Subject: Air cooler for our 4U server processors

Hello,

We build 4U rack servers and need a tower cooler with its own fans for the LGA 4677 socket. Our present coolers fall behind above 300 W, and changing a fan means dismounting the cooler. We need 50,000 a year, at about 35 euros each.

It must carry 350 W continuously with 40 °C inlet air and the processor lid below 85 °C. If a fan stops, the server must run on at full load, lid below 95 °C, until the next service visit. A technician must change a fan by hand, without tools or disturbing the processor, pulling no harder than 60 N. Fans run day and night for five years.

Air runs front to back. There is room for 160 mm above the lid, 140 mm across the air and 175 mm along it. Memory rows run along the air, starting 50 mm either side of the socket's centre. From there outward, nothing may hang lower than 30 mm above the lid. Mass: 1.5 kg at most. Large plastic parts must be UL 94 V-0.

The lid is 47 mm across the air and 68 mm along it. Four M4 studs stand 64 mm apart across and 102 mm along, each with a collar whose top is 0.3 mm above lid level. The lid needs 600 to 1,000 N, and the cooler must stay level while it is being fastened, or the contacts suffer.

The processor comes in a carrier that clips under the cooler. Its two posts, 41 mm either side of centre along the air, need a 5 mm hole (downstream, 6 mm off the centre line) and a 3.4 mm hole (upstream, on it). Four latches need slots of 10 x 3.2 mm, 12 mm either side of the centre line and 52.5 mm up- and downstream. Treat the stud and carrier figures as provisional until the socket drawing arrives.

The board has several 12 V four-pin PWM fan headers, 2.54 mm pitch.

Regards,
Server hardware purchasing

---

## What 350 W asks of the air

At 20 l/s the air warms by 350 / (1.13 x 1,005 x 0.020) = 15 K, so it leaves at 55 °C. That leaves 30 K to the 85 °C lid for fins, pipes, solder and paste.

A stopped fan must not stop the server, so there are two fans, in series: one pushes into the fins, the other pulls out. I set each at 34 l/s free flow and 32 Pa shut off. On a straight fan curve, each gives 32 x (1 - 20/34) = 13 Pa at 20 l/s, or 26 Pa together.

## Fitting a tower between the memory rows

Wide fins must stay above the memory, while the space between the rows is free. The stack therefore has 51 plates of 120 x 94 mm, the lowest 36.8 mm above the lid, and below them six plates only 80 mm wide. The round fan ducts also dip into the lane between the rows.

| Choice | Taken | Alternative, and why it loses |
|---|---|---|
| Fans | two in series | One strong fan could move the air, but its failure stops the server |
| Fan housing | moulded duct, struts and snaps in one piece | A square 120 mm framed fan must sit between 30 and 160 mm above the lid. It fits, but needs a separate duct and clips at each end, against the price aim |
| Heat pipes | eight of 6 mm, bent at 12 mm radius | 8 mm pipes at the same two diameters need a 16 mm radius. With legs 31 mm from centre, the bend has climbed about 2 mm at the lid's edge, against 0.8 mm |
| Base | aluminium | Copper adds about 35 cm³ x 6.2 g/cm³ = 220 g and uses up the 1.5 kg |
| Fin pitch | 2 mm | At 1.5 mm, friction alone is about 37 Pa, more than both fans give |
| Bearings | ball | A sleeve is cheaper, but its oil has to last five years in 55 °C air |

## Fins: area against pressure

The plates are 0.4 mm thick, leaving 1.6 mm gaps. The open area is about 0.0104 m², so air moves at 1.9 m/s and friction is 12 x 1.9e-5 x 0.094 x 1.9 / 0.0016² = 16 Pa. Pipes and ducts take some of the remaining 10 Pa.

The surface is about 1.2 m². At roughly 63 W/m²K, the fins average 350 / (63 x 1.2) = 5 K above the air. About 25 K is left for the rest of the path, including the drop along the plates to the pipes.

Collars with 5.9 mm holes are pressed on the 6 mm pipes, which saves soldering 912 joints. Folded flanges lock each plate to the next. The top plate has seven embossed stripes.

## Pipes directly on the lid

Each pipe carries 350 / 8 = 44 W, half up each leg. The middle is pressed to a D with a 6 mm flat that lies open in the contact face, so no base metal stands between lid and pipe. The flats run on into the start of the bends to reach the lid's edges. Grooves sit 8.5 mm apart, and the pipes then lean out to 11.2 mm pitch in the fins.

After soldering, 0.1 mm is skimmed off pipes and base together, leaving 0.3 mm of the 0.4 mm pipe wall.

## Pressing the lid without trusting the torque

Four captive screws go onto the studs. Each barrel seats on its stud's collar, so spring travel sets the load. The springs have 1.7 mm wire, 9.3 mm mean diameter and three active coils: 80,000 x 1.7⁴ / (8 x 9.3³ x 3) = 35 N/mm. Tightened from 16.2 mm free to 10.5 mm, each gives 197 N, together 790 N.

The springs press two steel brackets onto the backs of the base's ears. At the ear's side the bracket arm is 13.6 x 3.04 mm and sees 197 x 8 / 20.9 = 75 MPa. The ear's root sees 394 x 16 / 162 = 39 MPa.

Four wires hook under the stud collars and keep the cooler level until the screws have started. The brackets carry the latch slots and the ears the two post holes, whose different sizes allow one way round only.

## A fan that pulls off by hand

Each shroud overlaps the fins by 7 mm and snaps into notches in the plates with four hooks. The hooks reach 0.55 mm behind the fins' edge. Their 45° catches stay sprung by 0.15 mm, so there is no rattle, and a straight pull releases them. I estimate 20 N to fit and 45 N to remove.

Pulling both modules off bares the four screws. Reliefs in the fins keep the metal 6 mm from each screw's axis for a long hex driver.

In both modules the struts lie downstream of the impeller, so one impeller and motor serve both. The blade tips clear the duct by 1.2 to 1.6 mm. The stator's air gap tapers from 0.8 to 0.4 mm, which parks the rotor where it can start forward.

## Materials and processes at 50,000 a year

| Piece | Material | Process, and what it asks |
|---|---|---|
| Fins | aluminium 1050-H14 | progressive die; low collars, folded flanges |
| Heat pipes | copper, sintered wick | bought bent and pressed flat |
| Base | aluminium 6063-T6, nickel plated | extruded, sawn, milled; one section, rounded groove roots |
| Brackets | S355, nickel plated | stamped, drilled, tapped; one thickness |
| Shrouds | PC-ABS V0 | injection moulded round the bearing tube; draft, a window over each hook |
| Impellers | PBT-GF30 V0 | injection moulded round the shaft; blades must not overlap |
| Shafts | stainless steel 420 | headed, grooved, hardened, ground |
| Bearing tubes | brass C360 | turned in one chucking |
| Yokes | steel DC01, zinc finish | blanked and drawn; generous corner |
| Driver boards | FR4 | etched and reflowed; Hall chip under the magnet |
| Load and preload springs | spring steel | coiled; load springs ground at the ends |
| Labels | PET | die cut |

Bought: 683 bearings, wound stators, ferrite ring magnets, socket and bracket screws, washers, clips, anti-tilt wires with seats, and cables with plugs.

## Order of assembly

1. Solder the flattened pipes into the base and skim the contact face.
2. Press on the plates one at a time, narrow ones first.
3. Load each bracket with anti-tilt seats, springs, washers, screws and clips. Slide it onto its ear and screw it on from the face side.
4. Solder each stator to its board and glue it on the bearing tube in its shroud. Fit the bearings.
5. Glue yoke and magnet into the impeller, balance it, add the preload spring, pass the shaft through and clip it. Close the tube with the label.
6. Snap on both modules, blowing the same way.

## Check against the brief

| Target | Verdict |
|---|---|
| 160 mm high, 140 across, 175 along | Met: 145, 124 and 156 mm |
| 30 mm above the lid, beyond 50 mm from centre | Met: the shroud skirts are lowest, at 35 mm |
| 1.5 kg | Met on the specified 1,275 g; weigh the first samples |
| Lid below 85 °C at 350 W, 40 °C inlet | To be tested |
| Lid below 95 °C with one fan stopped | To be tested; at an estimated 15 l/s the air warms by about 20 K |
| 600 to 1,000 N on the lid | Met by calculation: 790 N |
| Level while fastening | To be tested on the real socket |
| Fan changed by hand, 60 N at most | No tools needed, and the cooler stays screwed to the socket; the estimated 45 N is to be tested |
| Five years' running | To be tested; grease life decides |
| V-0 for large plastic parts | Not shown yet: the V-0 grades of shrouds and impellers must be listed at their thinnest walls, below 1 mm beside the hook windows |
| Studs, lid, carrier, fan headers | Made to the figures given; check against the socket drawing before cutting tools |
| 50,000 a year | Processes chosen for it; the time to press on 57 x 50,000 = 2.85 million plates singly has to be worked out |
| 35 euros | Not costed, so the parts must be priced before release; pressed fins, the extruded base and one-piece fan housings serve it |

Weak spots that stay open:
- The pipe bends are at 12 mm, the tightest I would order; 18 mm would be easier on the wick. The maker must first prove 44 W on bent, flattened pipes.
- The skim leaves little pipe wall; the flats need a height tolerance in the soldering jig.
- The fin joints depend on the press fit alone; measure their thermal resistance, also after heat cycles.
- The anti-tilt wires hang 1.8 mm below the lid, so the board needs room there, which the buyer has yet to confirm.
- The fan driver's controller is still to be selected. Neither it nor the Hall chip is in the model yet, and the board can't be released without them.

design.py (build123d, millimetres) builds the pieces and their assembly, and ends with product, the parts list, where each made piece names the folder of its shop programs. Its other words: bodies: what moves as one, the first standing still; joins: how the copies of a body hold; joints: a tree, each at 0 in the pose drawn; holds_by: the pair that keeps a setting, or hand, or load; stops: copies that meet at the end of a range; springs: their two ends; cables: drawn only; order: each copy with the way it comes from, and how far; show: about six seconds of the product at work; hosted: borne by the machine named in part_of; part_of: the larger machine; yearly: how many are made in a year; spec: the ratings, loads, sizes and flows of such a product; tools: tool points with their payload. Part 1 of 2:

FILE: design.py
"""Air runs up z; the processor lies toward +y."""
import functools
from math import atan2, copysign, cos, degrees, radians, sin, sqrt, tan

from build123d import *

WIDTH, LENGTH, HEIGHT = 124, 156, 145
MID = LENGTH / 2

# Fins
FIN_W, FIN_L, FIN_T, FIN_PITCH = 120, 94, 0.4, 2
FIN_COUNT, TOP_FIN_Y = 50, -59.2  # plates behind the top fin; the top fin's outer face
LOW_FIN_COUNT, LOW_FIN_W = 6, 80  # narrow plates that clear the memory
FIN_HOLE, TOP_COLLAR_H = 5.9, 1  # pressed on the pipes; the top fin's collars are low and have no step
NOTCH_AT, NOTCH_W, NOTCH_DEEP = 41.3, 1.6, 1  # seats of the shrouds' hooks
LEAD_IN, LEAD_L = 20, 1.6  # angle of every ramp that leads a shroud on; its length at a fin's corner
DRIVER_R = 6  # room past the fins for the socket screws' driver
STRIPE_W, STRIPE_H, STRIPE_TOP, STRIPE_ENDS = 2, 0.15, 43, (19, 12, 0.5, -11)
STACK_Y = TOP_FIN_Y + FIN_T + FIN_COUNT * FIN_PITCH
LOW_STACK_Y = STACK_Y + LOW_FIN_COUNT * FIN_PITCH

# Heat pipes, counted from the middle outward
PIPE_D, PIPE_PITCH, PIPE_X, TIP_H = 6, 11.2, (31.3, 32.3, 31.3, 32.3), 7.8
PIPE_BEND, PIPE_KNEE_Y, PIPE_SUNK = 12, 58.5, 1.8  # the pipe maker's least radius, the offset bend, axis above the lid
PIPE_WALL, SKIM, FLAT_RUN_OUT = 0.4, 0.1, 5  # the skim leaves 0.3 of wall on the pressed flats, which run on into the bends
LID_Y, NECK_Y = TOP_FIN_Y - TIP_H + HEIGHT, TOP_FIN_Y - 1.4

# Base: its face covers the 47 x 68 lid of an LGA 4677 processor
BASE_W, FACE_L, BASE_L, BASE_T, GROOVE_PITCH, GROOVE_W = 48, 70, 94, 12, 8.5, 6.1
FLARE_W, FLARE_ANGLE = 6.35, 16  # the grooves' ends climb with the pipes' bends
EAR_STEP, EAR_T, EAR_SCREW_X, EAR_SCREW_Z = 0.5, 4.5, 16, 41
EAR_THREAD, EAR_CLEARANCE, EAR_HEAD, EAR_SCREW_L = 3, 3.4, 6.72, 8  # ISO 10642 M3

# LGA 4677 mounting kit, within that socket's 118 x 78 cooler outline; the places of studs, posts and latches are estimates
STUD_X, STUD_Z = 32, 51  # the socket's four M4 studs
POST_HOLES = ((-6, EAR_SCREW_Z, 5), (0, -EAR_SCREW_Z, EAR_CLEARANCE))  # x, z, d: the carrier's two unlike posts, the large one at pin 1
LATCH_X, LATCH_Z, LATCH_SLOT = 12, 52.5, (10, 3.2)  # slots for the carrier's four latches
BRACKET_T, BRACKET_EYE, BRACKET_IN = 3.04, 6.8, FACE_L / 2 + 0.6
BARREL_D, BARREL_HOLE, STROKE, SCREW_CLIP = 6, 7.2, 2.5, (5, 11, 0.7)  # DIN 6799: groove, outside, thickness
SEAT_T, WASHER = 0.5, (12, 6.1, 0.5)  # under and over each spring; DIN 988: outside, bore, thickness
LOAD_SPRING = dict(wire=1.7, outer=11, active_coils=3, free_length=16.2, fitted_length=13)  # about 200 N each when tightened
BAIL_D, BAIL_AT, BAIL_PIVOT, BAIL_DROP, BAIL_HANDLE, BAIL_SWING = 1.2, -3.1, 1.8, 11, (-9, 6), 15  # anti-tilt wire, inboard of each stud
BRACKET_Y = LID_Y - EAR_STEP - EAR_T - BRACKET_T  # the brackets lie on the backs of the ears
SPRING_Y = BRACKET_Y - SEAT_T
WASHER_Y = SPRING_Y - LOAD_SPRING["fitted_length"]
HEAD_Y = WASHER_Y - WASHER[2]
CLIP_AT = BRACKET_Y + BRACKET_T - HEAD_Y
BARREL_L = CLIP_AT + 2.2

# Shrouds; heights from the skirt's rim
SHROUD_H, WALL, DRAFT, SKIRT_DRAFT = 38, 1.6, 0.6, 2
HALF, REAR, DUCT_R, BORE_R = WIDTH / 2, 43, 60, 58.4
DECK_Z, DECK_T, APRON, APRON_X = 11, 1.8, 2.7, 27
BLOCK_X, BLOCKS_Y, ROOF_Z, ROOF_SLOPE = 34.2, ((-HALF, -23.5), (28.8, REAR)), 22.8, 7
RIB_T, RIB_PITCH, RIB_Z, RIB_TOP, SIDE_RIB_Y = 1.7, 6.75, 23.2, 27.5, 2
SLITS_Y, SLIT_W, SLIT_H = (-34.3, -24.7, 34.5), 1.4, 8
TABS_Y = (SLITS_Y[:2], (SLITS_Y[2], REAR + 1))
HOOKS_Y, HOOK_W, HOOK_Z, HOOK_X, TAB_X = (-29.5, 38.3), 5, 0.9, 59.45, 60.8  # the tabs are thinned to about 1, and spread 0.55
CATCH_ANGLE = 45  # the catches stay sprung 0.15 and draw a shroud onto its seats; they let go at a pull of about 45 N
GUIDES_Y, GUIDE_W, GUIDE_PLAY = (-20, 25), 4, 0.15  # pads that centre a shroud on the fins
STOPS_X, STOP_T = (41, 56), 1.4  # seat ribs, beside the collars and beside the fins' flanges
CUTOUT_R = 4.7
LUG_ANGLE, LUG_W, LUG_R, LUG_H = 50, 7, 67, 10
RIM = MID - SHROUD_H

# Fans; depths from the back of the motor seat toward the impeller's nose
STRUT_W, STRUT_H, STRUT_R, STRUT_CENTRE = 4.8, 5, 46.5, (-3, 29.5)
CHANNEL_R, CHANNEL_CENTRE = 42.6, (-2.3, 25.7)  # the cable's way along the widest strut
LABEL_D, LABEL_T = 30, 0.15
WELL_R, WIRE_D, CHANNEL_W, CHANNEL_H = 6.5, 0.9, 1.4, 3.9
GRIPS_AT, GRIP_GAP, GRIP_R = (0.78, 0.84), 0.7, 0.5  # ribs that pinch the cable, as shares of the channel's length
TUBE_D, TUBE_FROM, TUBE_L, TUBE_BORE, TUBE_GROOVE = 10, 2.5, 13.5, 6.2, (9, 1.3, 1.3)  # groove: d, from, width
BEARING_D, BEARING_W, SEAT_D, SEAT_LEAD = 7, 3, 7, 0.2  # 683 bearing, a push fit in a JS6 seat
BOSS_R, BOSS_TO, BOARD_AT, BOARD_T, BOARD_D, BOARD_HOLE = 6.6, 6.5, 4.3, 1, 33, 13.6
PAD_R, PAD_PITCH, PAD_ANGLE, PIN_R, PIN_ANGLES = 13, 2.2, -70, 9, (5, 85)
PEG_R, PEG_ANGLE, PEG_D, PEG_HOLE = 11, 190, 1.6, 1.8  # keys the board, so that its pads lie in the wire window
STATOR_D, STATOR_H, SHOE_OFFSET = 26.8, 11.5, 0.3  # each pole's air gap narrows from 0.8 to 0.4 the way the fan turns
MAGNET_ID, MAGNET_OD, MAGNET_H = 28, 32, 12.4  # seats where the yoke's corner begins
YOKE_T, YOKE_ID, YOKE_H, YOKE_HOLE, YOKE_CORNER = 0.61, 32.06, 15, 7.4, 2  # its hole centres on the hub's boss
HUB_R, HUB_FROM, NOSE, NOSE_T, HUB_BOSS_R, HUB_BOSS_AT = 19, 6, 24.5, 1.8, 3.6, 18.7
BLADES, TIP_R, BLADE_T, BLADE_SPAN, BLADE_SWEEP, BLADE_RISE, CAMBER = 5, 57.2, 1.8, 52, 32, 14, 0.3
SHAFT_D, SHAFT_FROM, SHAFT_L, SHAFT_HEAD, CLIP_GROOVE, CLIP_T = 2.99, 1, 22, (4, 1.2), 1.9, 0.5  # slides in the bearings
PRELOAD_SPRING = dict(wire=0.35, outer=4, active_coils=3, free_length=5.7, fitted_length=2.7)  # 3 N; closes before the shaft meets the label
PLUG_W, PLUG_L, PLUG_T, PLUG_PITCH = 10.4, 12.7, 4.8, 2.54  # four-pin PWM fan plug

ON_BASE = (Align.CENTER, Align.CENTER, Align.MIN)
LEAN, TAPER = tan(radians(DRAFT)), tan(radians(1))  # draft of flat and of round walls
PIPE_HOLES = [(sx * x, sz * (k + 0.5) * PIPE_PITCH) for k, x in enumerate(PIPE_X) for sx in (-1, 1) for sz in (-1, 1)]
STRIPES = [(k * RIB_PITCH, STRIPE_ENDS[abs(k)]) for k in range(-3, 4)]
EAR_SCREWS = [(sx * EAR_SCREW_X, sz * EAR_SCREW_Z) for sz in (1, -1) for sx in (-1, 1)]
STUDS = [(sx * STUD_X, sz * STUD_Z) for sz in (1, -1) for sx in (-1, 1)]
# folded edges that lock each fin to the next: under the skirts at the four corners, and along both sides of the narrow fins
FLANGES = [[(sx * FIN_W / 2, sz * NOTCH_AT), (sx * FIN_W / 2, sz * (FIN_L / 2 - LEAD_L))] for sx in (-1, 1) for sz in (-1, 1)]
LOW_FLANGES = [[(sx * LOW_FIN_W / 2, sz * NOTCH_AT) for sz in (-1, 1)] for sx in (-1, 1)]


def polar(r, angle, z=0):
    return Vector(r * cos(radians(angle)), r * sin(radians(angle)), z)


PADS = [polar(PAD_R, PAD_ANGLE) + polar((k - 1.5) * PAD_PITCH, PAD_ANGLE + 90) for k in range(4)]
PINS = [polar(PIN_R, a) for a in PIN_ANGLES]
PEG = polar(PEG_R, PEG_ANGLE)


def turned(profile):
    """A solid of revolution about z, from (r, z) corners."""
    with BuildPart() as part:
        with BuildSketch(Plane.XZ):
            Polygon(*profile, align=None)
        revolve(axis=Axis.Z)
    return part.part


def drafted(x0, x1, y0, y1, z0, z1, taper=DRAFT):
    """A box that narrows upward."""
    with BuildPart() as part:
        with BuildSketch(Plane.XY.offset(z0)), Locations(((x0 + x1) / 2, (y0 + y1) / 2)):
            Rectangle(x1 - x0, y1 - y0)
        extrude(amount=z1 - z0, taper=taper)
    return part.part


def cone(r, z0, z1, lean):
    """Radius r at z0, growing by lean for each mm up to z1."""
    return turned([(0, z0), (r, z0), (r + lean * (z1 - z0), z1), (0, z1)])


# ---------------------------------------------------------------- heat sink

def fin_outline(width, notched):
    """Corners (x, y, radius) of a fin."""
    x, y = width / 2, FIN_L / 2
    notch = [(x, NOTCH_AT - NOTCH_W, 0), (x - NOTCH_DEEP, NOTCH_AT - NOTCH_W, 0.3), (x - NOTCH_DEEP, NOTCH_AT, 0.3), (x, NOTCH_AT, 0)]
    lead_in = [(x, y - LEAD_L, 0), (x - LEAD_L * tan(radians(LEAD_IN)), y, 0.5)]
    relief = [(STUD_X + 5.5, y, 1), (STUD_X + 2, STUD_Z - DRIVER_R, 2), (STUD_X - 2, STUD_Z - DRIVER_R, 2), (STUD_X - 5.5, y, 1)]
    quarter = (notch + lead_in if notched else [(x, y, 1)]) + relief
    half = [(u, -v, r) for u, v, r in quarter[::-1]] + quarter
    return half + [(-u, -v, r) for u, v, r in half]


def rounded(corners):
    """A face from corners (x, y, radius)."""
    with BuildSketch() as face:
        Polygon(*[c[:2] for c in corners], align=None)
        for x, y, r in corners:
            if r:
                fillet(face.vertices().sort_by_distance((x, y, 0))[0], r)
    return face.sketch


def fins(outline, count, collars_to, flanges=(), collar_t=FIN_T):
    """Plates at the fin pitch, with flanges, and a collar round every pipe, from each to the next."""
    with BuildSketch() as plate:
        add(rounded(outline))
        with Locations(*PIPE_HOLES):
            Circle(FIN_HOLE / 2, mode=Mode.SUBTRACT)
    with BuildSketch() as spacers:
        with Locations(*PIPE_HOLES):
            Circle(FIN_HOLE / 2 + collar_t)
            Circle(FIN_HOLE / 2, mode=Mode.SUBTRACT)
        for (x, y0), (_, y1) in flanges:
            with Locations((x - copysign(FIN_T / 2, x), (y0 + y1) / 2)):
                Rectangle(FIN_T, abs(y1 - y0))
    plates = [Solid.extrude(plate.face(), (0, 0, FIN_T)).moved(Location((0, 0, k * FIN_PITCH))) for k in range(count)]
    with BuildPart() as stack:
        add(plates + [Solid.extrude(face, (0, 0, collars_to)) for face in spacers.faces()])
    return stack.part


def make_fin_stack():  # plates that are pressed on one at a time, each locking to the last; drawn as one solid
    return fins(fin_outline(FIN_W, True), FIN_COUNT, FIN_COUNT * FIN_PITCH, FLANGES)


def make_low_fin_stack():
    return fins(fin_outline(LOW_FIN_W, False), LOW_FIN_COUNT, LOW_FIN_COUNT * FIN_PITCH, LOW_FLANGES)


def make_top_fin():
    plate = fins(fin_outline(FIN_W, True), 1, FIN_T + TOP_COLLAR_H, collar_t=FIN_T / 2)
    with BuildPart() as fin:
        add(plate)
        for level, mode in ((FIN_T, Mode.ADD), (0, Mode.SUBTRACT)):  # embossed stripes; square ends
            with BuildSketch(Plane.XY.offset(level)):
                for x, end in STRIPES:
                    with Locations((x, (STRIPE_TOP + end) / 2)):
                        Rectangle(STRIPE_W + 2 * STRIPE_H, STRIPE_TOP - end + 2 * STRIPE_H)
            extrude(amount=STRIPE_H, taper=45, mode=mode)
    return fin.part


def pipe_corners(k):
    """Where pipe k turns up from its groove, and where it turns into its leg: between them it leans out to its holes in the fins."""
    return Vector(PIPE_X[k], LID_Y - PIPE_SUNK, (k + 0.5) * GROOVE_PITCH), Vector(PIPE_X[k], PIPE_KNEE_Y, (k + 0.5) * PIPE_PITCH)


def pipe_body(k, inset, flat_inset):
    """A pipe's outside or, inset by its wall, its bore. The die that presses the middle to a D also flattens the start of both bends."""
    (corner, knee), r, up = pipe_corners(k), PIPE_D / 2 - inset, Vector(0, -1, 0)
    slope, straight = (knee - corner).normalized(), corner.X - PIPE_BEND
    lead = PIPE_BEND * tan(radians(slope.get_angle(up)) / 2)
    face = Plane((0, LID_Y - flat_inset, corner.Z), x_dir=(1, 0, 0), z_dir=up)
    with BuildPart() as body:
        with BuildLine() as path:
            flat = Line((0, corner.Y, corner.Z), (straight, corner.Y, corner.Z))
            bend = TangentArc(flat @ 1, corner + slope * PIPE_BEND, tangent=(1, 0, 0))
            rise = Line(bend @ 1, knee - slope * lead)
            offset_bend = TangentArc(rise @ 1, knee + up * lead, tangent=slope)
            Line(offset_bend @ 1, (knee.X, NECK_Y + inset, knee.Z))
        with BuildSketch(Plane(flat @ 0, x_dir=(0, 0, 1), z_dir=(1, 0, 0))):
            Circle(r)
        sweep(path=path.line)
        with BuildSketch(face):
            Polygon((0, -r), (straight, -r), (straight + FLAT_RUN_OUT, -r / 4), (straight + FLAT_RUN_OUT, r / 4), (straight, r), (0, r), align=None)
        extrude(amount=PIPE_SUNK - flat_inset)
        split(bisect_by=face)
        mirror(about=Plane.YZ)
    return body.part


def make_heat_pipe(k):  # bought bent and pressed flat; the wick in its bore is left out
    """A sealed U; one tip is swaged, the other is the closed filler."""
    r, knee, tip = PIPE_D / 2, pipe_corners(k)[1], NECK_Y - (TOP_FIN_Y - TIP_H)
    swaged = [(0, 0), (r, 0), (1.7, tip - 1.5), (0, tip - 1.5)]
    filler = [(0, 0), (r, 0), (2.3, 0.5), (2, tip - 2.4), (1.4, tip - 2.2), (1.4, tip - 1.5), (0, tip - 1.5)]
    outside, inside = pipe_body(k, 0, 0), pipe_body(k, PIPE_WALL, PIPE_WALL - SKIM)
    with BuildPart() as pipe:
        add(outside)
        for side, profile in zip((1, -1) if k % 2 else (-1, 1), (swaged, filler)):
            with Locations(Plane((side * knee.X, NECK_Y, knee.Z), z_dir=(0, -1, 0))):
                add(Solid.revolve(Face(Wire.make_polygon([(u, 0, v) for u, v in profile])), 360, Axis.Z))
                with Locations((0, 0, tip - 1.6)):  # weld bead
                    Sphere(1.6)
        add(inside, mode=Mode.SUBTRACT)
    return pipe.part


def base_section():
    """Corners (y, z, radius) of the extruded base; the contact face is z = 0."""
    r, ear, half = GROOVE_W / 2, EAR_STEP + EAR_T, []
    for k in range(len(PIPE_X)):
        y = (k + 0.5) * GROOVE_PITCH
        half += [(y - r, 0, 0), (y - r, PIPE_SUNK + r, r - 0.01), (y + r, PIPE_SUNK + r, r - 0.01), (y + r, 0, 0)]
    half += [(FACE_L / 2, 0, 0), (FACE_L / 2 + EAR_STEP, EAR_STEP, 0), (BASE_L / 2, EAR_STEP, 0.5), (BASE_L / 2, ear, 0.5),
             (FACE_L / 2, ear, 0.5), (FACE_L / 2, BASE_T, 1)]
    return half + [(-y, z, r) for y, z, r in half[::-1]]


def flare_line(k):
    """The middle line of groove k's end, which climbs in the plane of its pipe's bend."""
    corner, knee = pipe_corners(k)
    start, lean = Vector(corner.X - PIPE_BEND - 0.5, corner.Z, PIPE_SUNK), Vector(0, knee.Z - corner.Z, corner.Y - knee.Y).normalized()
    return start, start + (Vector(1, 0, 0) + lean * tan(radians(FLARE_ANGLE))) * (BASE_W / 2 + FLARE_W / 2 - start.X)


def flare(start, end):
    r, across = FLARE_W / 2, Vector(0, 0, 1).cross(end - start)
    with BuildPart() as cut:
        with BuildSketch(Plane(start, x_dir=across, z_dir=end - start).offset(-r / 2)):
            Circle(r)
            Rectangle(FLARE_W, FLARE_W, align=(Align.CENTER, Align.MAX))
        extrude(amount=(end - start).length + r / 2)
    return cut.part


def make_base():
    section, flares = rounded(base_section()), both_sides(*[flare(*flare_line(k)) for k in range(len(PIPE_X))])
    ears = Plane((0, 0, EAR_STEP), x_dir=(1, 0, 0), z_dir=(0, 0, -1))
    with BuildPart() as base:
        with BuildSketch(Plane.YZ):
            add(section)
        extrude(amount=BASE_W / 2, both=True)
        add(flares + [f.mirror(Plane.XZ) for f in flares], mode=Mode.SUBTRACT)
        with Locations(ears), Locations(*EAR_SCREWS):
            CounterSinkHole(EAR_CLEARANCE / 2, EAR_HEAD / 2, counter_sink_angle=90)
        for x, y, d in POST_HOLES:
            with Locations((x, y)):
                Hole(d / 2)
    return base.part


def bracket_outline():
    x, tip = BASE_W / 2, STUD_X + BRACKET_EYE
    half = [(x, BRACKET_IN, 2), (x, STUD_Z - BRACKET_EYE, 3), (tip, STUD_Z - BRACKET_EYE, 2), (tip, STUD_Z + BRACKET_EYE, 6)]
    return half + [(-u, v, r) for u, v, r in half[::-1]]


def make_bracket():  # the springs press it onto the base's ear
    outline = rounded(bracket_outline())
    with BuildPart() as bracket:
        with BuildSketch():
            add(outline)
            with Locations(*EAR_SCREWS[:2]):
                Circle(EAR_THREAD / 2, mode=Mode.SUBTRACT)
            with Locations(*STUDS[:2]):
                Circle(BARREL_HOLE / 2, mode=Mode.SUBTRACT)
            with Locations((-LATCH_X, LATCH_Z), (LATCH_X, LATCH_Z)):
                SlotOverall(*LATCH_SLOT, mode=Mode.SUBTRACT)
        extrude(amount=BRACKET_T)
    return bracket.part


def make_bracket_screw():  # ISO 10642 M3x8
    r, head = EAR_THREAD / 2, EAR_HEAD / 2
    body = turned([(0, -EAR_SCREW_L), (r - 0.3, -EAR_SCREW_L), (r, 0.3 - EAR_SCREW_L), (r, r - head), (head, 0), (0, 0)])
    with BuildPart() as screw:
        add(body)
        with BuildSketch():
            RegularPolygon(1, 6, major_radius=False)
        extrude(amount=-1.1, mode=Mode.SUBTRACT)
    return screw.part


def make_socket_screw():  # its barrel finds an M4 stud by a funnel, and screws down until it seats on the stud's collar
    r, neck, end, top = BARREL_D / 2, SCREW_CLIP[0] / 2, -BARREL_L, -CLIP_AT
    groove = [(r, top - SCREW_CLIP[2] - 0.05), (neck, top - SCREW_CLIP[2] - 0.05), (neck, top), (r, top)]
    body = turned([(0, end + 6), (2, end + 6), (2, end + 0.5), (2.5, end), (r, end), *groove, (r, 0), (5.5, 0), (5.5, 0.9), (4.5, 1.6), (0, 1.6)])
    with BuildPart() as screw:
        add(body)
        with BuildSketch(Plane.XY.offset(1.6)):
            RegularPolygon(1.5, 6, major_radius=False)
        extrude(amount=-3, mode=Mode.SUBTRACT)
    return screw.part


def make_bail_seat():  # lies under the load spring, keyed by a tab over the bracket's end; two lugs carry the wire
    with BuildPart() as seat:
        with BuildSketch() as plate:
            Rectangle(2 * BRACKET_EYE, 2 * BRACKET_EYE)
            fillet(plate.vertices().group_by(Axis.X)[0], 2)
            fillet(plate.vertices().group_by(Axis.X)[-1], 5)
            Circle(BARREL_HOLE / 2, mode=Mode.SUBTRACT)
        extrude(amount=SEAT_T)
        with Locations((BRACKET_EYE, 0, SEAT_T)):
            Box(SEAT_T, 3, SEAT_T + BRACKET_T, align=(Align.MIN, Align.CENTER, Align.MAX))
        for side in (-1, 1):
            with BuildSketch(Plane.XZ.offset(side * BRACKET_EYE)), Locations((BAIL_AT, BAIL_PIVOT)):
                RectangleRounded(3, 2 * BAIL_PIVOT - SEAT_T, 0.2)
                Circle(BAIL_D / 2 + 0.05, mode=Mode.SUBTRACT)
            extrude(amount=-side)
    return seat.part


def make_bail():  # hooks under the stud's collar and keeps the cooler level while the screws are started; with its handle raised, it lets go
    half, (reach, rise) = BRACKET_EYE + BAIL_D / 2 + 0.1, BAIL_HANDLE
    with BuildPart() as bail:
        with BuildLine() as path:
            FilletPolyline((0, 0, -BAIL_DROP), (0, 5, -BAIL_DROP), (0, half, -5.5), (0, half, 0), (reach, half, rise), (reach, 0, rise), radius=BAIL_D)
        with BuildSketch(Plane.XZ), Locations((0, -BAIL_DROP)):
            Circle(BAIL_D / 2)
        sweep(path=path.line)
        with BuildSketch(Plane.XZ.offset(-half)):
            Circle(BAIL_D / 2 - 0.02)
        extrude(amount=1.7)
        mirror(about=Plane.XZ)
    return bail.part.moved(Location((BAIL_AT, 0, BAIL_PIVOT)))


def make_e_clip(groove, outside, thickness):  # DIN 6799
    with BuildPart() as clip:
        with BuildSketch():
            Circle(outside / 2)
            Circle(groove / 2, mode=Mode.SUBTRACT)
            Rectangle(outside, 0.82 * groove, align=(Align.MIN, Align.CENTER), mode=Mode.SUBTRACT)
        extrude(amount=thickness)
    return clip.part


def ring(outside, inside, height):
    with BuildPart() as part:
        Cylinder(outside / 2, height, align=ON_BASE)
        Hole(inside / 2)
    return part.part


def make_load_spring():
    return ring(LOAD_SPRING["outer"], LOAD_SPRING["outer"] - 2 * LOAD_SPRING["wire"], LOAD_SPRING["fitted_length"])

# ---------------------------------------------------------------- shrouds

def corner_block(y0, y1, inset=0):
    """A corner block under its sloping roof; inset gives its hollow."""
    roof = Plane((HALF, 0, ROOF_Z - inset), z_dir=(tan(radians(ROOF_SLOPE)), 0, 1))
    box = drafted(BLOCK_X + inset, HALF - inset, y0 + inset, y1 - inset, -APRON, SHROUD_H)
    with BuildPart() as block:
        add(box)
        split(bisect_by=roof, keep=Keep.BOTTOM)
        if not inset:
            upright = block.edges().filter_by(lambda e: abs((e % 0).Z) > 0.9).sort_by_distance((0, 0, 0))[-1]
            fillet([upright, *block.faces().sort_by(Axis.Z)[-1].edges()], 0.6)
    return block.part


def rib(at, outermost=False):
    """A rib on the +x wall; its top climbs to the duct."""
    run = HALF - sqrt(DUCT_R**2 - at**2)
    top, rise = (RIB_TOP, 0) if outermost else (RIB_Z, min(1.6 * run, RIB_TOP - RIB_Z))
    blade = drafted(HALF - run - 2, HALF, at - RIB_T / 2, at + RIB_T / 2, -APRON, RIB_TOP + 1)
    return blade.split(Plane((HALF - ROOF_Z * LEAN, 0, top), z_dir=(rise, 0, run - 0.4)), Keep.BOTTOM)


def both_sides(*parts):
    return [*parts, *[p.mirror(Plane.YZ) for p in parts]]


@functools.cache
def hull(intake):
    """A shroud's outside, before it is hollowed."""
    duct = cone(DUCT_R + (SHROUD_H + APRON) * TAPER, -APRON, SHROUD_H, -TAPER)
    blocks = [corner_block(*span) for span in BLOCKS_Y]
    side_ribs = [rib(SIDE_RIB_Y + k * RIB_PITCH) for k in range(-3, 4)]
    front_ribs = [rib(k * RIB_PITCH, abs(k) == 4).rotate(Axis.Z, -90) for k in range(-4, 5)]
    solids = [duct, *both_sides(*blocks, *side_ribs), *front_ribs]
    with BuildPart() as body:
        with BuildSketch(Plane.XY.offset(-APRON)), Locations((0, (REAR - HALF) / 2)):  # skirt
            RectangleRounded(WIDTH, HALF + REAR, 3)
        extrude(amount=APRON + DECK_Z + DECK_T, taper=SKIRT_DRAFT)
        add(solids)
        with BuildSketch(Plane.XY.offset(-APRON)):  # cable lug; the intake shroud has it on its other side
            lug = [(DUCT_R - 3, -9), (LUG_R + 0.4, -LUG_W / 2), (LUG_R + 0.4, LUG_W / 2 + 0.5), (DUCT_R - 3, LUG_W / 2 + 1.5)]
            Polygon(*([(u, -v) for u, v in lug[::-1]] if intake else lug), align=None, rotation=180 - LUG_ANGLE if intake else LUG_ANGLE)
        extrude(amount=APRON + (DECK_Z + LUG_H if intake else SHROUD_H), taper=DRAFT)
    return body.part


def bore(intake):
    """The air passage, drafted away from the struts."""
    if intake:
        return cone(BORE_R - 0.1, DECK_Z, SHROUD_H + 1, TAPER)
    return cone(BORE_R + SHROUD_H * TAPER, 0, SHROUD_H + 1, -TAPER)


def seat_rib(x, edge, wall, tip, lead):
    """A rib in a corner block. Its step seats on the fins; below that it passes the outer fin's edge and ramps off toward its wall."""
    way, seat = copysign(1, wall - edge), FIN_L / 2 - RIM
    hanging = lambda y, z: drafted(x - STOP_T / 2, x + STOP_T / 2, *sorted((y, wall)), -RIB_TOP, -z).mirror(Plane.XY)
    ramp = Plane((x, edge + way * 0.3, tip + lead), z_dir=(0, way, tan(radians(LEAD_IN))))
    return [hanging(edge - way * 4.5, seat), hanging(edge + way * 0.05, tip).split(ramp)]


@functools.cache
def room():
    """The hollow under the deck, in the corner blocks and behind the tabs, less the seat ribs and the pads that centre on the fins."""
    inner = HALF - WALL
    under_deck = drafted(-inner, inner, -inner, REAR - WALL, -APRON, DECK_Z)
    open_rear = drafted(-inner, inner, 0, 80, -APRON, SLIT_H)
    under_duct = cone(BORE_R + 0.4, -APRON, DECK_Z, -TAPER)
    duct_wall = cone(DUCT_R + 0.3, DECK_Z, SHROUD_H, TAPER)
    pockets = [corner_block(*span, WALL) - duct_wall for span in BLOCKS_Y]
    tabs = [drafted(inner - 1, TAB_X, y0, y1, -APRON, SLIT_H + 1) for y0, y1 in TABS_Y]
    stops = [part for x in STOPS_X for part in seat_rib(x, TOP_FIN_Y, -HALF, 0, 3)] + seat_rib(STOPS_X[-1], STACK_Y, REAR - 0.1, 3, 2)
    guides = [drafted(FIN_W / 2 + GUIDE_PLAY, HALF, y - GUIDE_W / 2, y + GUIDE_W / 2, -DECK_Z, -2).mirror(Plane.XY) for y in GUIDES_Y]
    with BuildPart() as hollow:
        add([under_deck, open_rear, under_duct, *both_sides(*pockets, *tabs)])
        add(both_sides(*stops, *guides), mode=Mode.SUBTRACT)
    return hollow.part


def hook_windows():
    """The ways down through the roofs to the sloping catch faces of the hooks."""
    with BuildPart() as windows:
        for y in HOOKS_Y:
            for z, x0, w in ((0, HOOK_X - 0.2, HOOK_W + 0.4), (ROOF_Z + 1, HOOK_X - 1.2, HOOK_W + 1.5)):
                with BuildSketch(Plane.XY.offset(z)), Locations((x0, y)):
                    Rectangle(TAB_X + (z - 3) * LEAN - x0, w, align=(Align.MIN, Align.CENTER))
            loft(ruled=True)
        split(bisect_by=Plane((HOOK_X, 0, HOOK_Z), z_dir=(-1, 0, tan(radians(CATCH_ANGLE)))))
        mirror(about=Plane.YZ)
    return windows.part


def strut_window(k, grow):
    """The opening between the duct and struts k and k + 1, whose roots form the seat. Strut 0 carries the cable."""
    centres = [Vector(STRUT_CENTRE).rotate(Axis.Z, 90 * i) for i in (k, k + 1)]
    hollow_centre, hollow_r = (CHANNEL_CENTRE, CHANNEL_R) if k == 3 else (centres[1], STRUT_R)
    with BuildSketch(Plane.XY.offset(grow and STRUT_H)) as window:
        Circle(BORE_R - 0.15 + grow)
        with Locations(centres[0]):
            Circle(STRUT_R + STRUT_W / 2 - grow, mode=Mode.SUBTRACT)
        with Locations(hollow_centre):
            Circle(hollow_r - STRUT_W / 2 + grow, mode=Mode.INTERSECT)
        fillet(window.vertices(), 1.5 + grow)
    return window.sketch


@functools.cache
def spider():
    """Four spiral struts and the motor seat, with the boss that holds the bearing tube and the peg that keys the board."""
    windows = [loft([strut_window(k, grow) for grow in (0, 0.8)], ruled=True) for k in range(4)]
    recess = turned([(WELL_R + WALL + 0.1, WALL), (BOARD_D / 2 + 0.4, WALL), (BOARD_D / 2 + 0.5, STRUT_H), (0, STRUT_H),
                     (0, BOARD_AT), (WELL_R + WALL, BOARD_AT)])
    boss = cone(BOSS_R, BOARD_AT, BOSS_TO, -2 * TAPER)
    peg = cone(PEG_D / 2 + 0.06, WALL, BOARD_AT + BOARD_T, -TAPER).translate(PEG)
    with BuildPart() as part:
        Cylinder(BORE_R + 0.8, STRUT_H, align=ON_BASE)
        add([*windows, recess], mode=Mode.SUBTRACT)
        add([boss, peg])
    return part.part


@functools.cache
def cable_way():
    """The channel's middle line, from the board's pads along the strut and out through the lug."""
    with BuildLine() as way:
        arc = CenterArc(CHANNEL_CENTRE, CHANNEL_R, 255, -97)
        TangentArc(arc @ 0, polar(PAD_R, PAD_ANGLE), tangent=-(arc % 0))
        TangentArc(arc @ 1, polar(LUG_R + 1, 179 - LUG_ANGLE), tangent=arc % 1)
    return way.wire()


@functools.cache
def seat_recesses():
    """What opens to the back of the seat: label recess, clip well, wire window, the lug's hollow and the cable channel with its grips."""
    way, half = cable_way(), CHANNEL_W / 2
    grips = [cone(GRIP_R, 0, CHANNEL_H, TAPER).translate(way @ at + (way % at).rotate(Axis.Z, side) * (GRIP_GAP / 2 + GRIP_R))
             for at in GRIPS_AT for side in (-90, 90)]
    with BuildPart() as part:
        Cylinder(LABEL_D / 2 + 0.2, LABEL_T, align=ON_BASE)
        Cylinder(WELL_R, TUBE_FROM, align=ON_BASE)
        with BuildSketch(), Locations(Location(polar(PAD_R - 0.5, PAD_ANGLE), PAD_ANGLE + 90)):
            SlotOverall(3 * PAD_PITCH + 3, 3.6)
        extrude(amount=WALL)
        with BuildSketch(Plane.XY.offset(-4)), Locations(Location(polar(LUG_R - 3.4, 181 - LUG_ANGLE), 180 - LUG_ANGLE)):
            Rectangle(4, 5.5)
        extrude(amount=4 + LUG_H - WALL, taper=1)
        with BuildSketch(Plane(way @ 0, x_dir=(0, 0, 1), z_dir=way % 0)):
            Polygon((-4, -half - 0.1), (CHANNEL_H, 0.1 - half), (CHANNEL_H, half - 0.1), (-4, half + 0.1), align=None)
        sweep(path=way)
        add(grips, mode=Mode.SUBTRACT)
    return part.part


def seat_place(intake):
    """Where the fan's frame lies in its shroud: both fans blow the same way."""
    return Location((0, 0, DECK_Z)) if intake else Location((0, 0, SHROUD_H), (0, 180, 0))


@functools.cache
def shroud(intake):
    outside, hollows, windows, seat = hull(intake), [room(), bore(intake)], hook_windows(), seat_place(intake)
    struts, recesses, tube = spider(), seat_recesses(), tube_blank()
    lug_relief = drafted(DUCT_R + 2, LUG_R + 2, -LUG_W, LUG_W, SLIT_H - 1, SHROUD_H - LUG_H).rotate(Axis.Z, LUG_ANGLE)
    with BuildPart() as part:
        add(outside)
        add(hollows, mode=Mode.SUBTRACT)
        with Locations((0, WALL + 0.2 - HALF, 0)):  # only the front wall runs on below the rim, as an apron
            Box(2 * WIDTH, 2 * WIDTH, APRON, align=(Align.CENTER, Align.MIN, Align.MAX), mode=Mode.SUBTRACT)
        with BuildSketch(Plane.XZ.offset(HALF - 2)) as apron:  # the apron's slopes, and cut-outs round the outer pipes
            Polygon((0, -APRON), (0, -3 * APRON), (HALF + 1, -3 * APRON), (HALF + 1, 0), (HALF - 2, 0), (APRON_X, -APRON), align=None)
            with Locations((PIPE_X[-1], -APRON)):
                Trapezoid(2 * CUTOUT_R + 3, 4.2, 62, align=(Align.CENTER, Align.MIN))
            with Locations((PIPE_X[-1], 3.5 * PIPE_PITCH - RIM)):
                Circle(CUTOUT_R)
            fillet(apron.vertices().sort_by_distance((PIPE_X[-1], -2 * APRON, 0))[:2], 1.5)
            mirror(about=Plane.YZ)
        extrude(amount=3, mode=Mode.SUBTRACT)
        with BuildSketch(Plane.YZ) as slits:  # slits that free the snap tabs
            with Locations(*[(y, 0) for y in SLITS_Y]):
                Trapezoid(SLIT_W, SLIT_H, 89, align=(Align.CENTER, Align.MIN))
            Rectangle(2 * REAR, APRON, align=(Align.CENTER, Align.MAX))
            fillet(slits.vertices().filter_by_position(Axis.X, -REAR + 1, REAR - 1), 0.55)
        extrude(amount=HALF + 1, both=True, mode=Mode.SUBTRACT)
        for y in HOOKS_Y:  # hooks with a lead-in ramp
            with BuildSketch(Plane.XZ.offset(-y)):
                nose = HOOK_Z - 0.2
                Polygon((HOOK_X + nose * tan(radians(LEAD_IN)), 0), (TAB_X + 0.4, 0), (TAB_X + 0.4, 3), (HOOK_X, 3), (HOOK_X, nose), align=None)
                mirror(about=Plane.YZ)
            extrude(amount=HOOK_W / 2, both=True)
        add(windows, mode=Mode.SUBTRACT)
        if not intake:
            add(lug_relief, mode=Mode.SUBTRACT)
        with Locations(seat):
            add(struts)
            add([recesses, tube.moved(Location((0, 0, TUBE_FROM)))], mode=Mode.SUBTRACT)
    return part.part


def make_exhaust_shroud():
    return shroud(False)


def make_intake_shroud():  # struts on the fin side
    return shroud(True)


# ---------------------------------------------------------------- fan motor and impeller

def tube_blank():
    """The bearing tube's outside, with the groove that the seat's plastic fills."""
    r, (d, at, w) = TUBE_D / 2, TUBE_GROOVE
    return turned([(0, 0), (r, 0), (r, at), (d / 2, at), (d / 2, at + w), (r, at + w), (r, TUBE_L - 0.3), (r - 0.3, TUBE_L), (0, TUBE_L)])


def make_bearing_tube():
    blank = tube_blank()
    with BuildPart() as tube:
        add(blank)
        Hole(TUBE_BORE / 2)
        with Locations((0, 0, 0), (0, 0, TUBE_L - BEARING_W)):
            Cylinder(SEAT_D / 2, BEARING_W, align=ON_BASE, mode=Mode.SUBTRACT)
        for end in (0, -1):
            chamfer(tube.faces().sort_by(Axis.Z)[end].inner_wires()[0].edges(), SEAT_LEAD)
    return tube.part


def shaft_profile(stock=0):
    r, head_r, neck, groove = SHAFT_D / 2 + stock, SHAFT_HEAD[0] / 2, SHAFT_L - SHAFT_HEAD[1], TUBE_FROM - CLIP_T - SHAFT_FROM
    tip = [(0, 0), (r - 0.3, 0), (r, 0.3)]
    seat = [(r, groove), (CLIP_GROOVE / 2, groove), (CLIP_GROOVE / 2, groove + CLIP_T + 0.05), (r, groove + CLIP_T + 0.05)]
    return tip + seat + [(r, neck), (head_r, neck + 0.5), (head_r, SHAFT_L - 0.25), (head_r - 0.25, SHAFT_L), (0, SHAFT_L)]


def make_shaft():
    return turned(shaft_profile())


def make_preload_spring():
    return ring(PRELOAD_SPRING["outer"], PRELOAD_SPRING["outer"] - 2 * PRELOAD_SPRING["wire"], PRELOAD_SPRING["fitted_length"])


def cup(wall):
    """The yoke's inside, grown by a wall; its floor is at z = 0 and its mouth toward -z."""
    with BuildPart() as part:
        with Locations((0, 0, -YOKE_H)):
            Cylinder(YOKE_ID / 2 + wall, YOKE_H - YOKE_T + wall, align=ON_BASE)
        fillet(part.edges().sort_by(Axis.Z)[-1], YOKE_CORNER + wall)
    return part.part


def make_yoke():
    outside, inside = cup(YOKE_T), cup(0)
    with BuildPart() as yoke:
        add(outside)
        add(inside, mode=Mode.SUBTRACT)
        Hole(YOKE_HOLE / 2)
    return yoke.part


def make_stator():  # four wound poles on a nylon former, with two pins to the board
    """The shoes are eccentric: the rotor parks past the winding's dead point, with a pole over the Hall chip, and so always starts forward."""
    with BuildSketch() as pole:
        with Locations((0, SHOE_OFFSET)):
            Circle(STATOR_D / 2)
        Circle(STATOR_D / 2 - 1.7, mode=Mode.SUBTRACT)
        Polygon((1.7, 0), (1.7 + STATOR_D, -STATOR_D), (1.7 + STATOR_D, STATOR_D), align=None, mode=Mode.INTERSECT)
        Rectangle(STATOR_D / 2 - 1, 3.6, align=(Align.MIN, Align.CENTER))
    with BuildPart() as stator:
        Cylinder(7, STATOR_H, align=ON_BASE)
        with BuildSketch(Plane.XY.offset(3)), PolarLocations(0, 4):
            add(pole.sketch)
        extrude(amount=STATOR_H - 5.5)
        for angle in range(0, 360, 90):
            with BuildSketch(Plane(polar(6, angle, STATOR_H / 2 + 0.25), x_dir=(0, 0, 1), z_dir=polar(1, angle))):
                RectangleRounded(STATOR_H - 1.5, 7.4, 2)
            extrude(amount=5.2)
        for pin in PINS:
            with Locations(Location(pin * 0.9, degrees(atan2(pin.Y, pin.X)))):
                Box(3.6, 2, 2, align=ON_BASE)
            with Locations(pin + Vector(0, 0, BOARD_AT - BOSS_TO - 0.8)):
                Cylinder(0.35, BOSS_TO - BOARD_AT + 1, align=ON_BASE)
        Hole(TUBE_D / 2 + 0.02)
    return stator.part


def make_driver_board():
    with BuildPart() as board:
        with BuildSketch():
            Circle(BOARD_D / 2)
            Circle(BOARD_HOLE / 2, mode=Mode.SUBTRACT)
            with Locations(*PADS, *PINS):
                Circle(0.4, mode=Mode.SUBTRACT)
            with Locations(PEG):
                Circle(PEG_HOLE / 2, mode=Mode.SUBTRACT)
        extrude(amount=BOARD_T)
    return board.part


def blade_point(r, s):
    """The blade's middle surface, from trailing edge (s = 0) to leading edge (s = 1), swept forward at the tip."""
    swept = BLADE_SWEEP * (max(r - HUB_R, 0) / (TIP_R - HUB_R)) ** 1.5
    return polar(r, swept + BLADE_SPAN * s, HUB_FROM + 1.7 + BLADE_RISE * s * (1 + CAMBER - CAMBER * s))


@functools.cache
def blade_sheet():
    """That surface, run on past the blade's edges: the mould parts along it."""
    return Face.make_surface_from_array_of_points([[blade_point(r, s / 20) for s in range(-1, 22, 2)] for r in range(15, 71, 5)], tol=0.005)


def behind_blade():
    """The room between a blade and the hub's open end, which the core of the mould fills."""
    return Solid.extrude(blade_sheet(), polar(1, BLADE_SPAN + 120, -20))


@functools.cache
def make_impeller():
    flat = lambda r, s: tuple(blade_point(r, s))[:2]
    with BuildSketch() as plan:
        with BuildLine():
            trailing, leading = [Spline(*[flat(17.5 + (TIP_R - 17.5) * k / 5, s) for k in range(6)]) for s in (0, 1)]
            ThreePointArc(trailing @ 1, flat(TIP_R, 0.5), leading @ 1)
            ThreePointArc(trailing @ 0, flat(17.5, 0.5), leading @ 0)
        make_face()
        tips = plan.vertices().sort_by_distance((0, 0, 0))[2:].sort_by(Axis.Y)
        fillet(tips[0], 8)
        fillet(plan.vertices().sort_by_distance(flat(TIP_R, 1))[0], 2)
    blade = Solid.extrude(blade_sheet().moved(Location((0, 0, -BLADE_T / 2))), (0, 0, BLADE_T)) & Solid.extrude(plan.face(), (0, 0, NOSE))
    relief = behind_blade() - cone(HUB_R - 0.7, 0, NOSE, 1.2 * TAPER)  # the hub's draft turns round behind each blade
    r, floor = YOKE_ID / 2 + YOKE_T + 0.04, NOSE - NOSE_T
    hub = cone(HUB_R + 0.3, HUB_FROM, NOSE, -TAPER)
    inside = turned([(0, HUB_FROM), (r + 0.26, HUB_FROM), (r - 0.03, floor), (YOKE_HOLE / 2, floor), (HUB_BOSS_R, HUB_BOSS_AT), (0, HUB_BOSS_AT)])
    shaft = make_shaft().moved(Location((0, 0, SHAFT_FROM)))
    with BuildPart() as impeller, Locations((0, 0, -NOSE)):  # origin on the nose
        add(hub)
        fillet(impeller.edges().sort_by(Axis.Z)[-1], 1.5)
        with PolarLocations(0, BLADES):
            add(relief, mode=Mode.SUBTRACT)
            add(blade)
        add([inside, shaft], mode=Mode.SUBTRACT)
    return impeller.part


def make_label():
    with BuildPart() as label:
        Cylinder(LABEL_D / 2, LABEL_T, align=ON_BASE)
    return label.part


def make_plug():  # wires enter at y = 0 and pin 1 lies toward +x; two ribs flank pins 1 to 3 and key it
    with BuildPart() as plug:
        Box(PLUG_W, PLUG_L, PLUG_T, align=(Align.CENTER, Align.MIN, Align.MIN))
        with Locations(*[(k * PLUG_PITCH, PLUG_L, PLUG_T) for k in (-0.8, 1.8)]):
            Box(0.8, 8, 1, align=(Align.CENTER, Align.MAX, Align.MIN))
        with BuildSketch(Plane.XZ.offset(-PLUG_L)), Locations((0, PLUG_T / 2)), GridLocations(PLUG_PITCH, 0, 4, 1):
            Rectangle(1.1, 1.1)
        extrude(amount=7, mode=Mode.SUBTRACT)
    return plug.part


def sink(y, x=0, z=0, turn=0):
    """A place on the heat sink, with the piece's z pointing away from the processor."""
    return Location((x, y, MID + z), (90, 0, turn))


FAN_Z = (LENGTH, SHROUD_H - DECK_Z)  # backs of the exhaust and intake motor seats
PLUG_AT = (Vector(22, 72, 0), Vector(-25, 68, 0))
CABLE_RUNS = ([(35, 56, 147), (39.5, 51.5, 137), (45, 49, 120), (46, 49, 60), (46, 55, 26), (37, 68, 7)],
              [(39, 58, 17), (10, 64, 16), (-42, 64, 16), (-46, 64, 13), (-42, 64, 10), (0, 64, 10), (4, 64, 7), (0, 64, 4), (-12, 64, 3)])


def in_fans(depth, piece):
    return [Location((0, 0, z - depth), (0, 180, 0)) * piece for z in FAN_Z]


def wire(fan, k):
    """Core k of a fan's ribbon (ground, +12 V, tachometer, PWM): from its pad, along the channel, down to its plug."""
    way, depth = cable_way(), 0.7 + k * WIRE_D
    line = sorted((way @ (i / 8) for i in range(9)), key=lambda p: p.length)
    in_fan = [PADS[k] + Vector(0, 0, BOARD_AT), *[p + Vector(0, 0, depth) for p in line[1:]]]
    points = [Vector(-p.X, p.Y, FAN_Z[fan] - p.Z) for p in in_fan] + [Vector(p) + Vector(0, (3 - k) * WIRE_D, 0) for p in CABLE_RUNS[fan]]
    points.append(PLUG_AT[fan] + Vector(0, (1.5 - k) * PLUG_PITCH, PLUG_T / 2))
    ways = [Vector(0, 0, 1), *[(b - a).normalized() for a, b in zip(points, points[2:])], Vector(-1, 0, 0)]
    return {"d": WIRE_D, "finish": "black plastic", "through": [["frame", tuple(p), tuple(d)] for p, d in zip(points, ways)]}

if __name__ == "__main__":
    pipes, bracket, spring = [make_heat_pipe(k) for k in range(4)], make_bracket(), make_load_spring()
    bracket_screw, socket_screw, socket_clip, plug = make_bracket_screw(), make_socket_screw(), make_e_clip(*SCREW_CLIP), make_plug()
    bail_seat, bail, washer = make_bail_seat(), make_bail(), ring(*WASHER)
    corners = [sink(BRACKET_Y, x, z, 0 if x > 0 else 180) for x, z in STUDS]
    inner_ring, outer_ring = ring(4.3, 3, BEARING_W), ring(BEARING_D, 4.5, BEARING_W)
    pipe_places = [Location((0, 0, MID), (0, a, 0)) for a in (0, 180)]
    seats = (TUBE_FROM, TUBE_FROM + TUBE_L - BEARING_W)
    assembly = Compound(children=[
        sink(STACK_Y) * make_fin_stack(),  # Fin stack-1
        sink(LOW_STACK_Y) * make_low_fin_stack(),  # Low fin stack-1
        sink(TOP_FIN_Y + FIN_T) * make_top_fin(),  # Top fin-1
        *[place * pipes[0] for place in pipe_places],  # Heat pipe A
        *[place * pipes[1] for place in pipe_places],  # Heat pipe B
        *[place * pipes[2] for place in pipe_places],  # Heat pipe C
        *[place * pipes[3] for place in pipe_places],  # Heat pipe D
        sink(LID_Y) * make_base(),  # Base-1
        *[sink(BRACKET_Y + BRACKET_T, turn=a) * bracket for a in (0, 180)],  # Bracket
        *[Location((x, LID_Y - EAR_STEP, MID + z), (-90, 0, 0)) * bracket_screw for x, z in EAR_SCREWS],  # Bracket screw
        *[place * bail_seat for place in corners],  # Anti-tilt seat
        *[place * bail for place in corners],  # Anti-tilt wire
        *[sink(HEAD_Y, x, z) * socket_screw for x, z in STUDS],  # Socket screw
        *[sink(WASHER_Y, x, z) * washer for x, z in STUDS],  # Screw washer
        *[sink(SPRING_Y, x, z) * spring for x, z in STUDS],  # Load spring
        *[sink(BRACKET_Y + BRACKET_T + SCREW_CLIP[2], x, z) * socket_clip for x, z in STUDS],  # Screw clip
        Location((0, 0, MID + RIM)) * make_exhaust_shroud(),  # Exhaust shroud-1
        Location((0, 0, MID - RIM), (0, 180, 0)) * make_intake_shroud(),  # Intake shroud-1
        *in_fans(TUBE_FROM, make_bearing_tube()),  # Bearing tube
        *[copy for depth in seats for copy in in_fans(depth, outer_ring)],  # Bearing outer ring
        *[copy for depth in seats for copy in in_fans(depth, inner_ring)],  # Bearing inner ring
        *in_fans(BOARD_AT, make_driver_board()),  # Driver board
        *in_fans(BOSS_TO, make_stator()),  # Fan motor stator
        *in_fans(NOSE, make_impeller()),  # Impeller
        *in_fans(SHAFT_FROM, make_shaft()),  # Shaft
        *in_fans(NOSE - NOSE_T, make_yoke()),  # Yoke
        *in_fans(NOSE - NOSE_T - YOKE_H, ring(MAGNET_OD, MAGNET_ID, MAGNET_H)),  # Ring magnet
        *in_fans(TUBE_FROM + TUBE_L, make_preload_spring()),  # Preload spring
        *in_fans(TUBE_FROM - CLIP_T, make_e_clip(CLIP_GROOVE, 4.5, CLIP_T)),  # Shaft clip
        *in_fans(0, make_label()),  # Label
        *[Location(at, 90) * plug for at in PLUG_AT],  # Fan plug
    ])

PIPES = [f"Heat pipe {shape}-{n}" for shape in "ABCD" for n in (1, 2)]
FANS = ((1, "Exhaust shroud-1", "exhaust"), (2, "Intake shroud-1", "intake"))
SCREWS = range(1, 5)
ANTI_TILT = "LGA 4677 anti-tilt wire on its seat, with a detent at both ends"
UP, DOWN, TO_LID, FROM_LID = [0, 0, 1], [0, 0, -1], [0, 1, 0], [0, -1, 0]


def put(copies, way, travel):
    return {"put": copies, "from": way, "travel": travel}


def fan_steps(n, shroud_name, name):
    # the finished rotor is balanced with putty on the hub's rim
    rotor = [{"put": [f"Shaft-{n}"]}, put([f"Impeller-{n}"], DOWN, 10), put([f"Yoke-{n}"], UP, 25),
             put([f"Ring magnet-{n}"], UP, 25), put([f"Preload spring-{n}"], UP, 25)]
    motor = [{"put": [f"Fan motor stator-{n}"]}, put([f"Driver board-{n}"], UP, 10)]
    return {"group": f"{name} module", "steps": [
        {"put": [f"Bearing tube-{n}"]}, put([shroud_name], UP, 40),
        {"group": f"{name} motor", "steps": motor}, put([f"@{name} motor"], DOWN, 50),
        put([f"Bearing outer ring-{n}", f"Bearing inner ring-{n}"], UP, 30),
        put([f"Bearing outer ring-{n + 2}", f"Bearing inner ring-{n + 2}"], DOWN, 40),
        {"group": f"{name} rotor", "steps": rotor}, put([f"@{name} rotor"], DOWN, 50),
        {"put": [f"Shaft clip-{n}"], "path": [[3.8, 0, 0], [0, 0, 25]]}, put([f"Label-{n}"], UP, 25)]}


def made(folder, material, finish):
    return {"folder": folder, "material": material, "finish": finish}


def bought(name, material, finish, grams):
    return {"bought": name, "material": material, "finish": finish, "grams": grams}


product = {
    "name": "4U server CPU tower cooler",
    "yearly": 50000,
    "pieces": {
        "Fin stack": made("fin_stack", "aluminium 1050-H14", "aluminium"),
        "Low fin stack": made("low_fin_stack", "aluminium 1050-H14", "aluminium"),
        "Top fin": made("top_fin", "aluminium 1050-H14", "aluminium"),
        **{f"Heat pipe {shape}": bought(f"heat pipe 6 x {length}, wall {PIPE_WALL}, sintered, bent to a U, middle pressed flat", "copper", "copper", 28)
           for shape, length in zip("ABCD", (340, 342, 341, 345))},
        "Base": made("base", "aluminium 6063-T6", "nickel"),
        "Bracket": made("bracket", "structural steel S355", "nickel"),
        "Bracket screw": {"bought": "ISO10642 M3x8"},  # with a locking patch
        "Anti-tilt seat": bought(ANTI_TILT, "stainless steel", "stainless steel", 0.8),
        "Anti-tilt wire": bought(ANTI_TILT, "stainless steel", "stainless steel", 0.7),
        "Screw washer": bought("shim washer DIN 988 6 x 12 x 0.5", "steel", "steel", 0.3),
        "Socket screw": {**bought("captive shoulder screw 6 x 19, class 8.8, M4 socket end", "steel", "nickel", 5), "hosted": True,
                         "threads": [{"male": False, "d": 4, "pitch": 0.7, "from": [0, 0, -BARREL_L], "to": [0, 0, 6 - BARREL_L]}]},
        "Load spring": made("load_spring", "spring steel", "steel"),
        "Screw clip": {"bought": "DIN6799 5"},
        "Exhaust shroud": made("exhaust_shroud", "PC-ABS V0", "#2b2b2d plastic"),
        "Intake shroud": made("intake_shroud", "PC-ABS V0", "#2b2b2d plastic"),
        "Bearing tube": made("bearing_tube", "brass C360", "brass"),
        "Bearing outer ring": {"bought": "BEARING 683"},
        "Bearing inner ring": {"bought": "BEARING 683"},
        "Driver board": made("driver_board", "FR4", "green plastic"),
        # speed, flow and pressure are those of the whole fan that this stator drives
        "Fan motor stator": bought("wound motor stator with tapered gap for fan 120, 12 V 1.44 W 2300 rpm 72 CFM 32 Pa", "steel", "copper", 18),
        "Impeller": made("impeller", "PBT-GF30 V0", "#232325 plastic"),
        "Shaft": made("shaft", "stainless steel 420", "stainless steel"),
        "Yoke": made("yoke", "steel DC01", "zinc steel"),
        "Ring magnet": bought("bonded ferrite ring magnet 32 x 28 x 12.4, four poles", "ferrite", "dark grey plastic", 8.5),
        "Preload spring": made("preload_spring", "spring steel", "steel"),
        "Shaft clip": {"bought": "DIN6799 1.9"},
        "Label": made("label", "PET", "#77797d plastic"),
        "Fan plug": bought("four-pin PWM fan plug, 2.54 pitch, 12 V", "PA6", "black plastic", 1),
    },
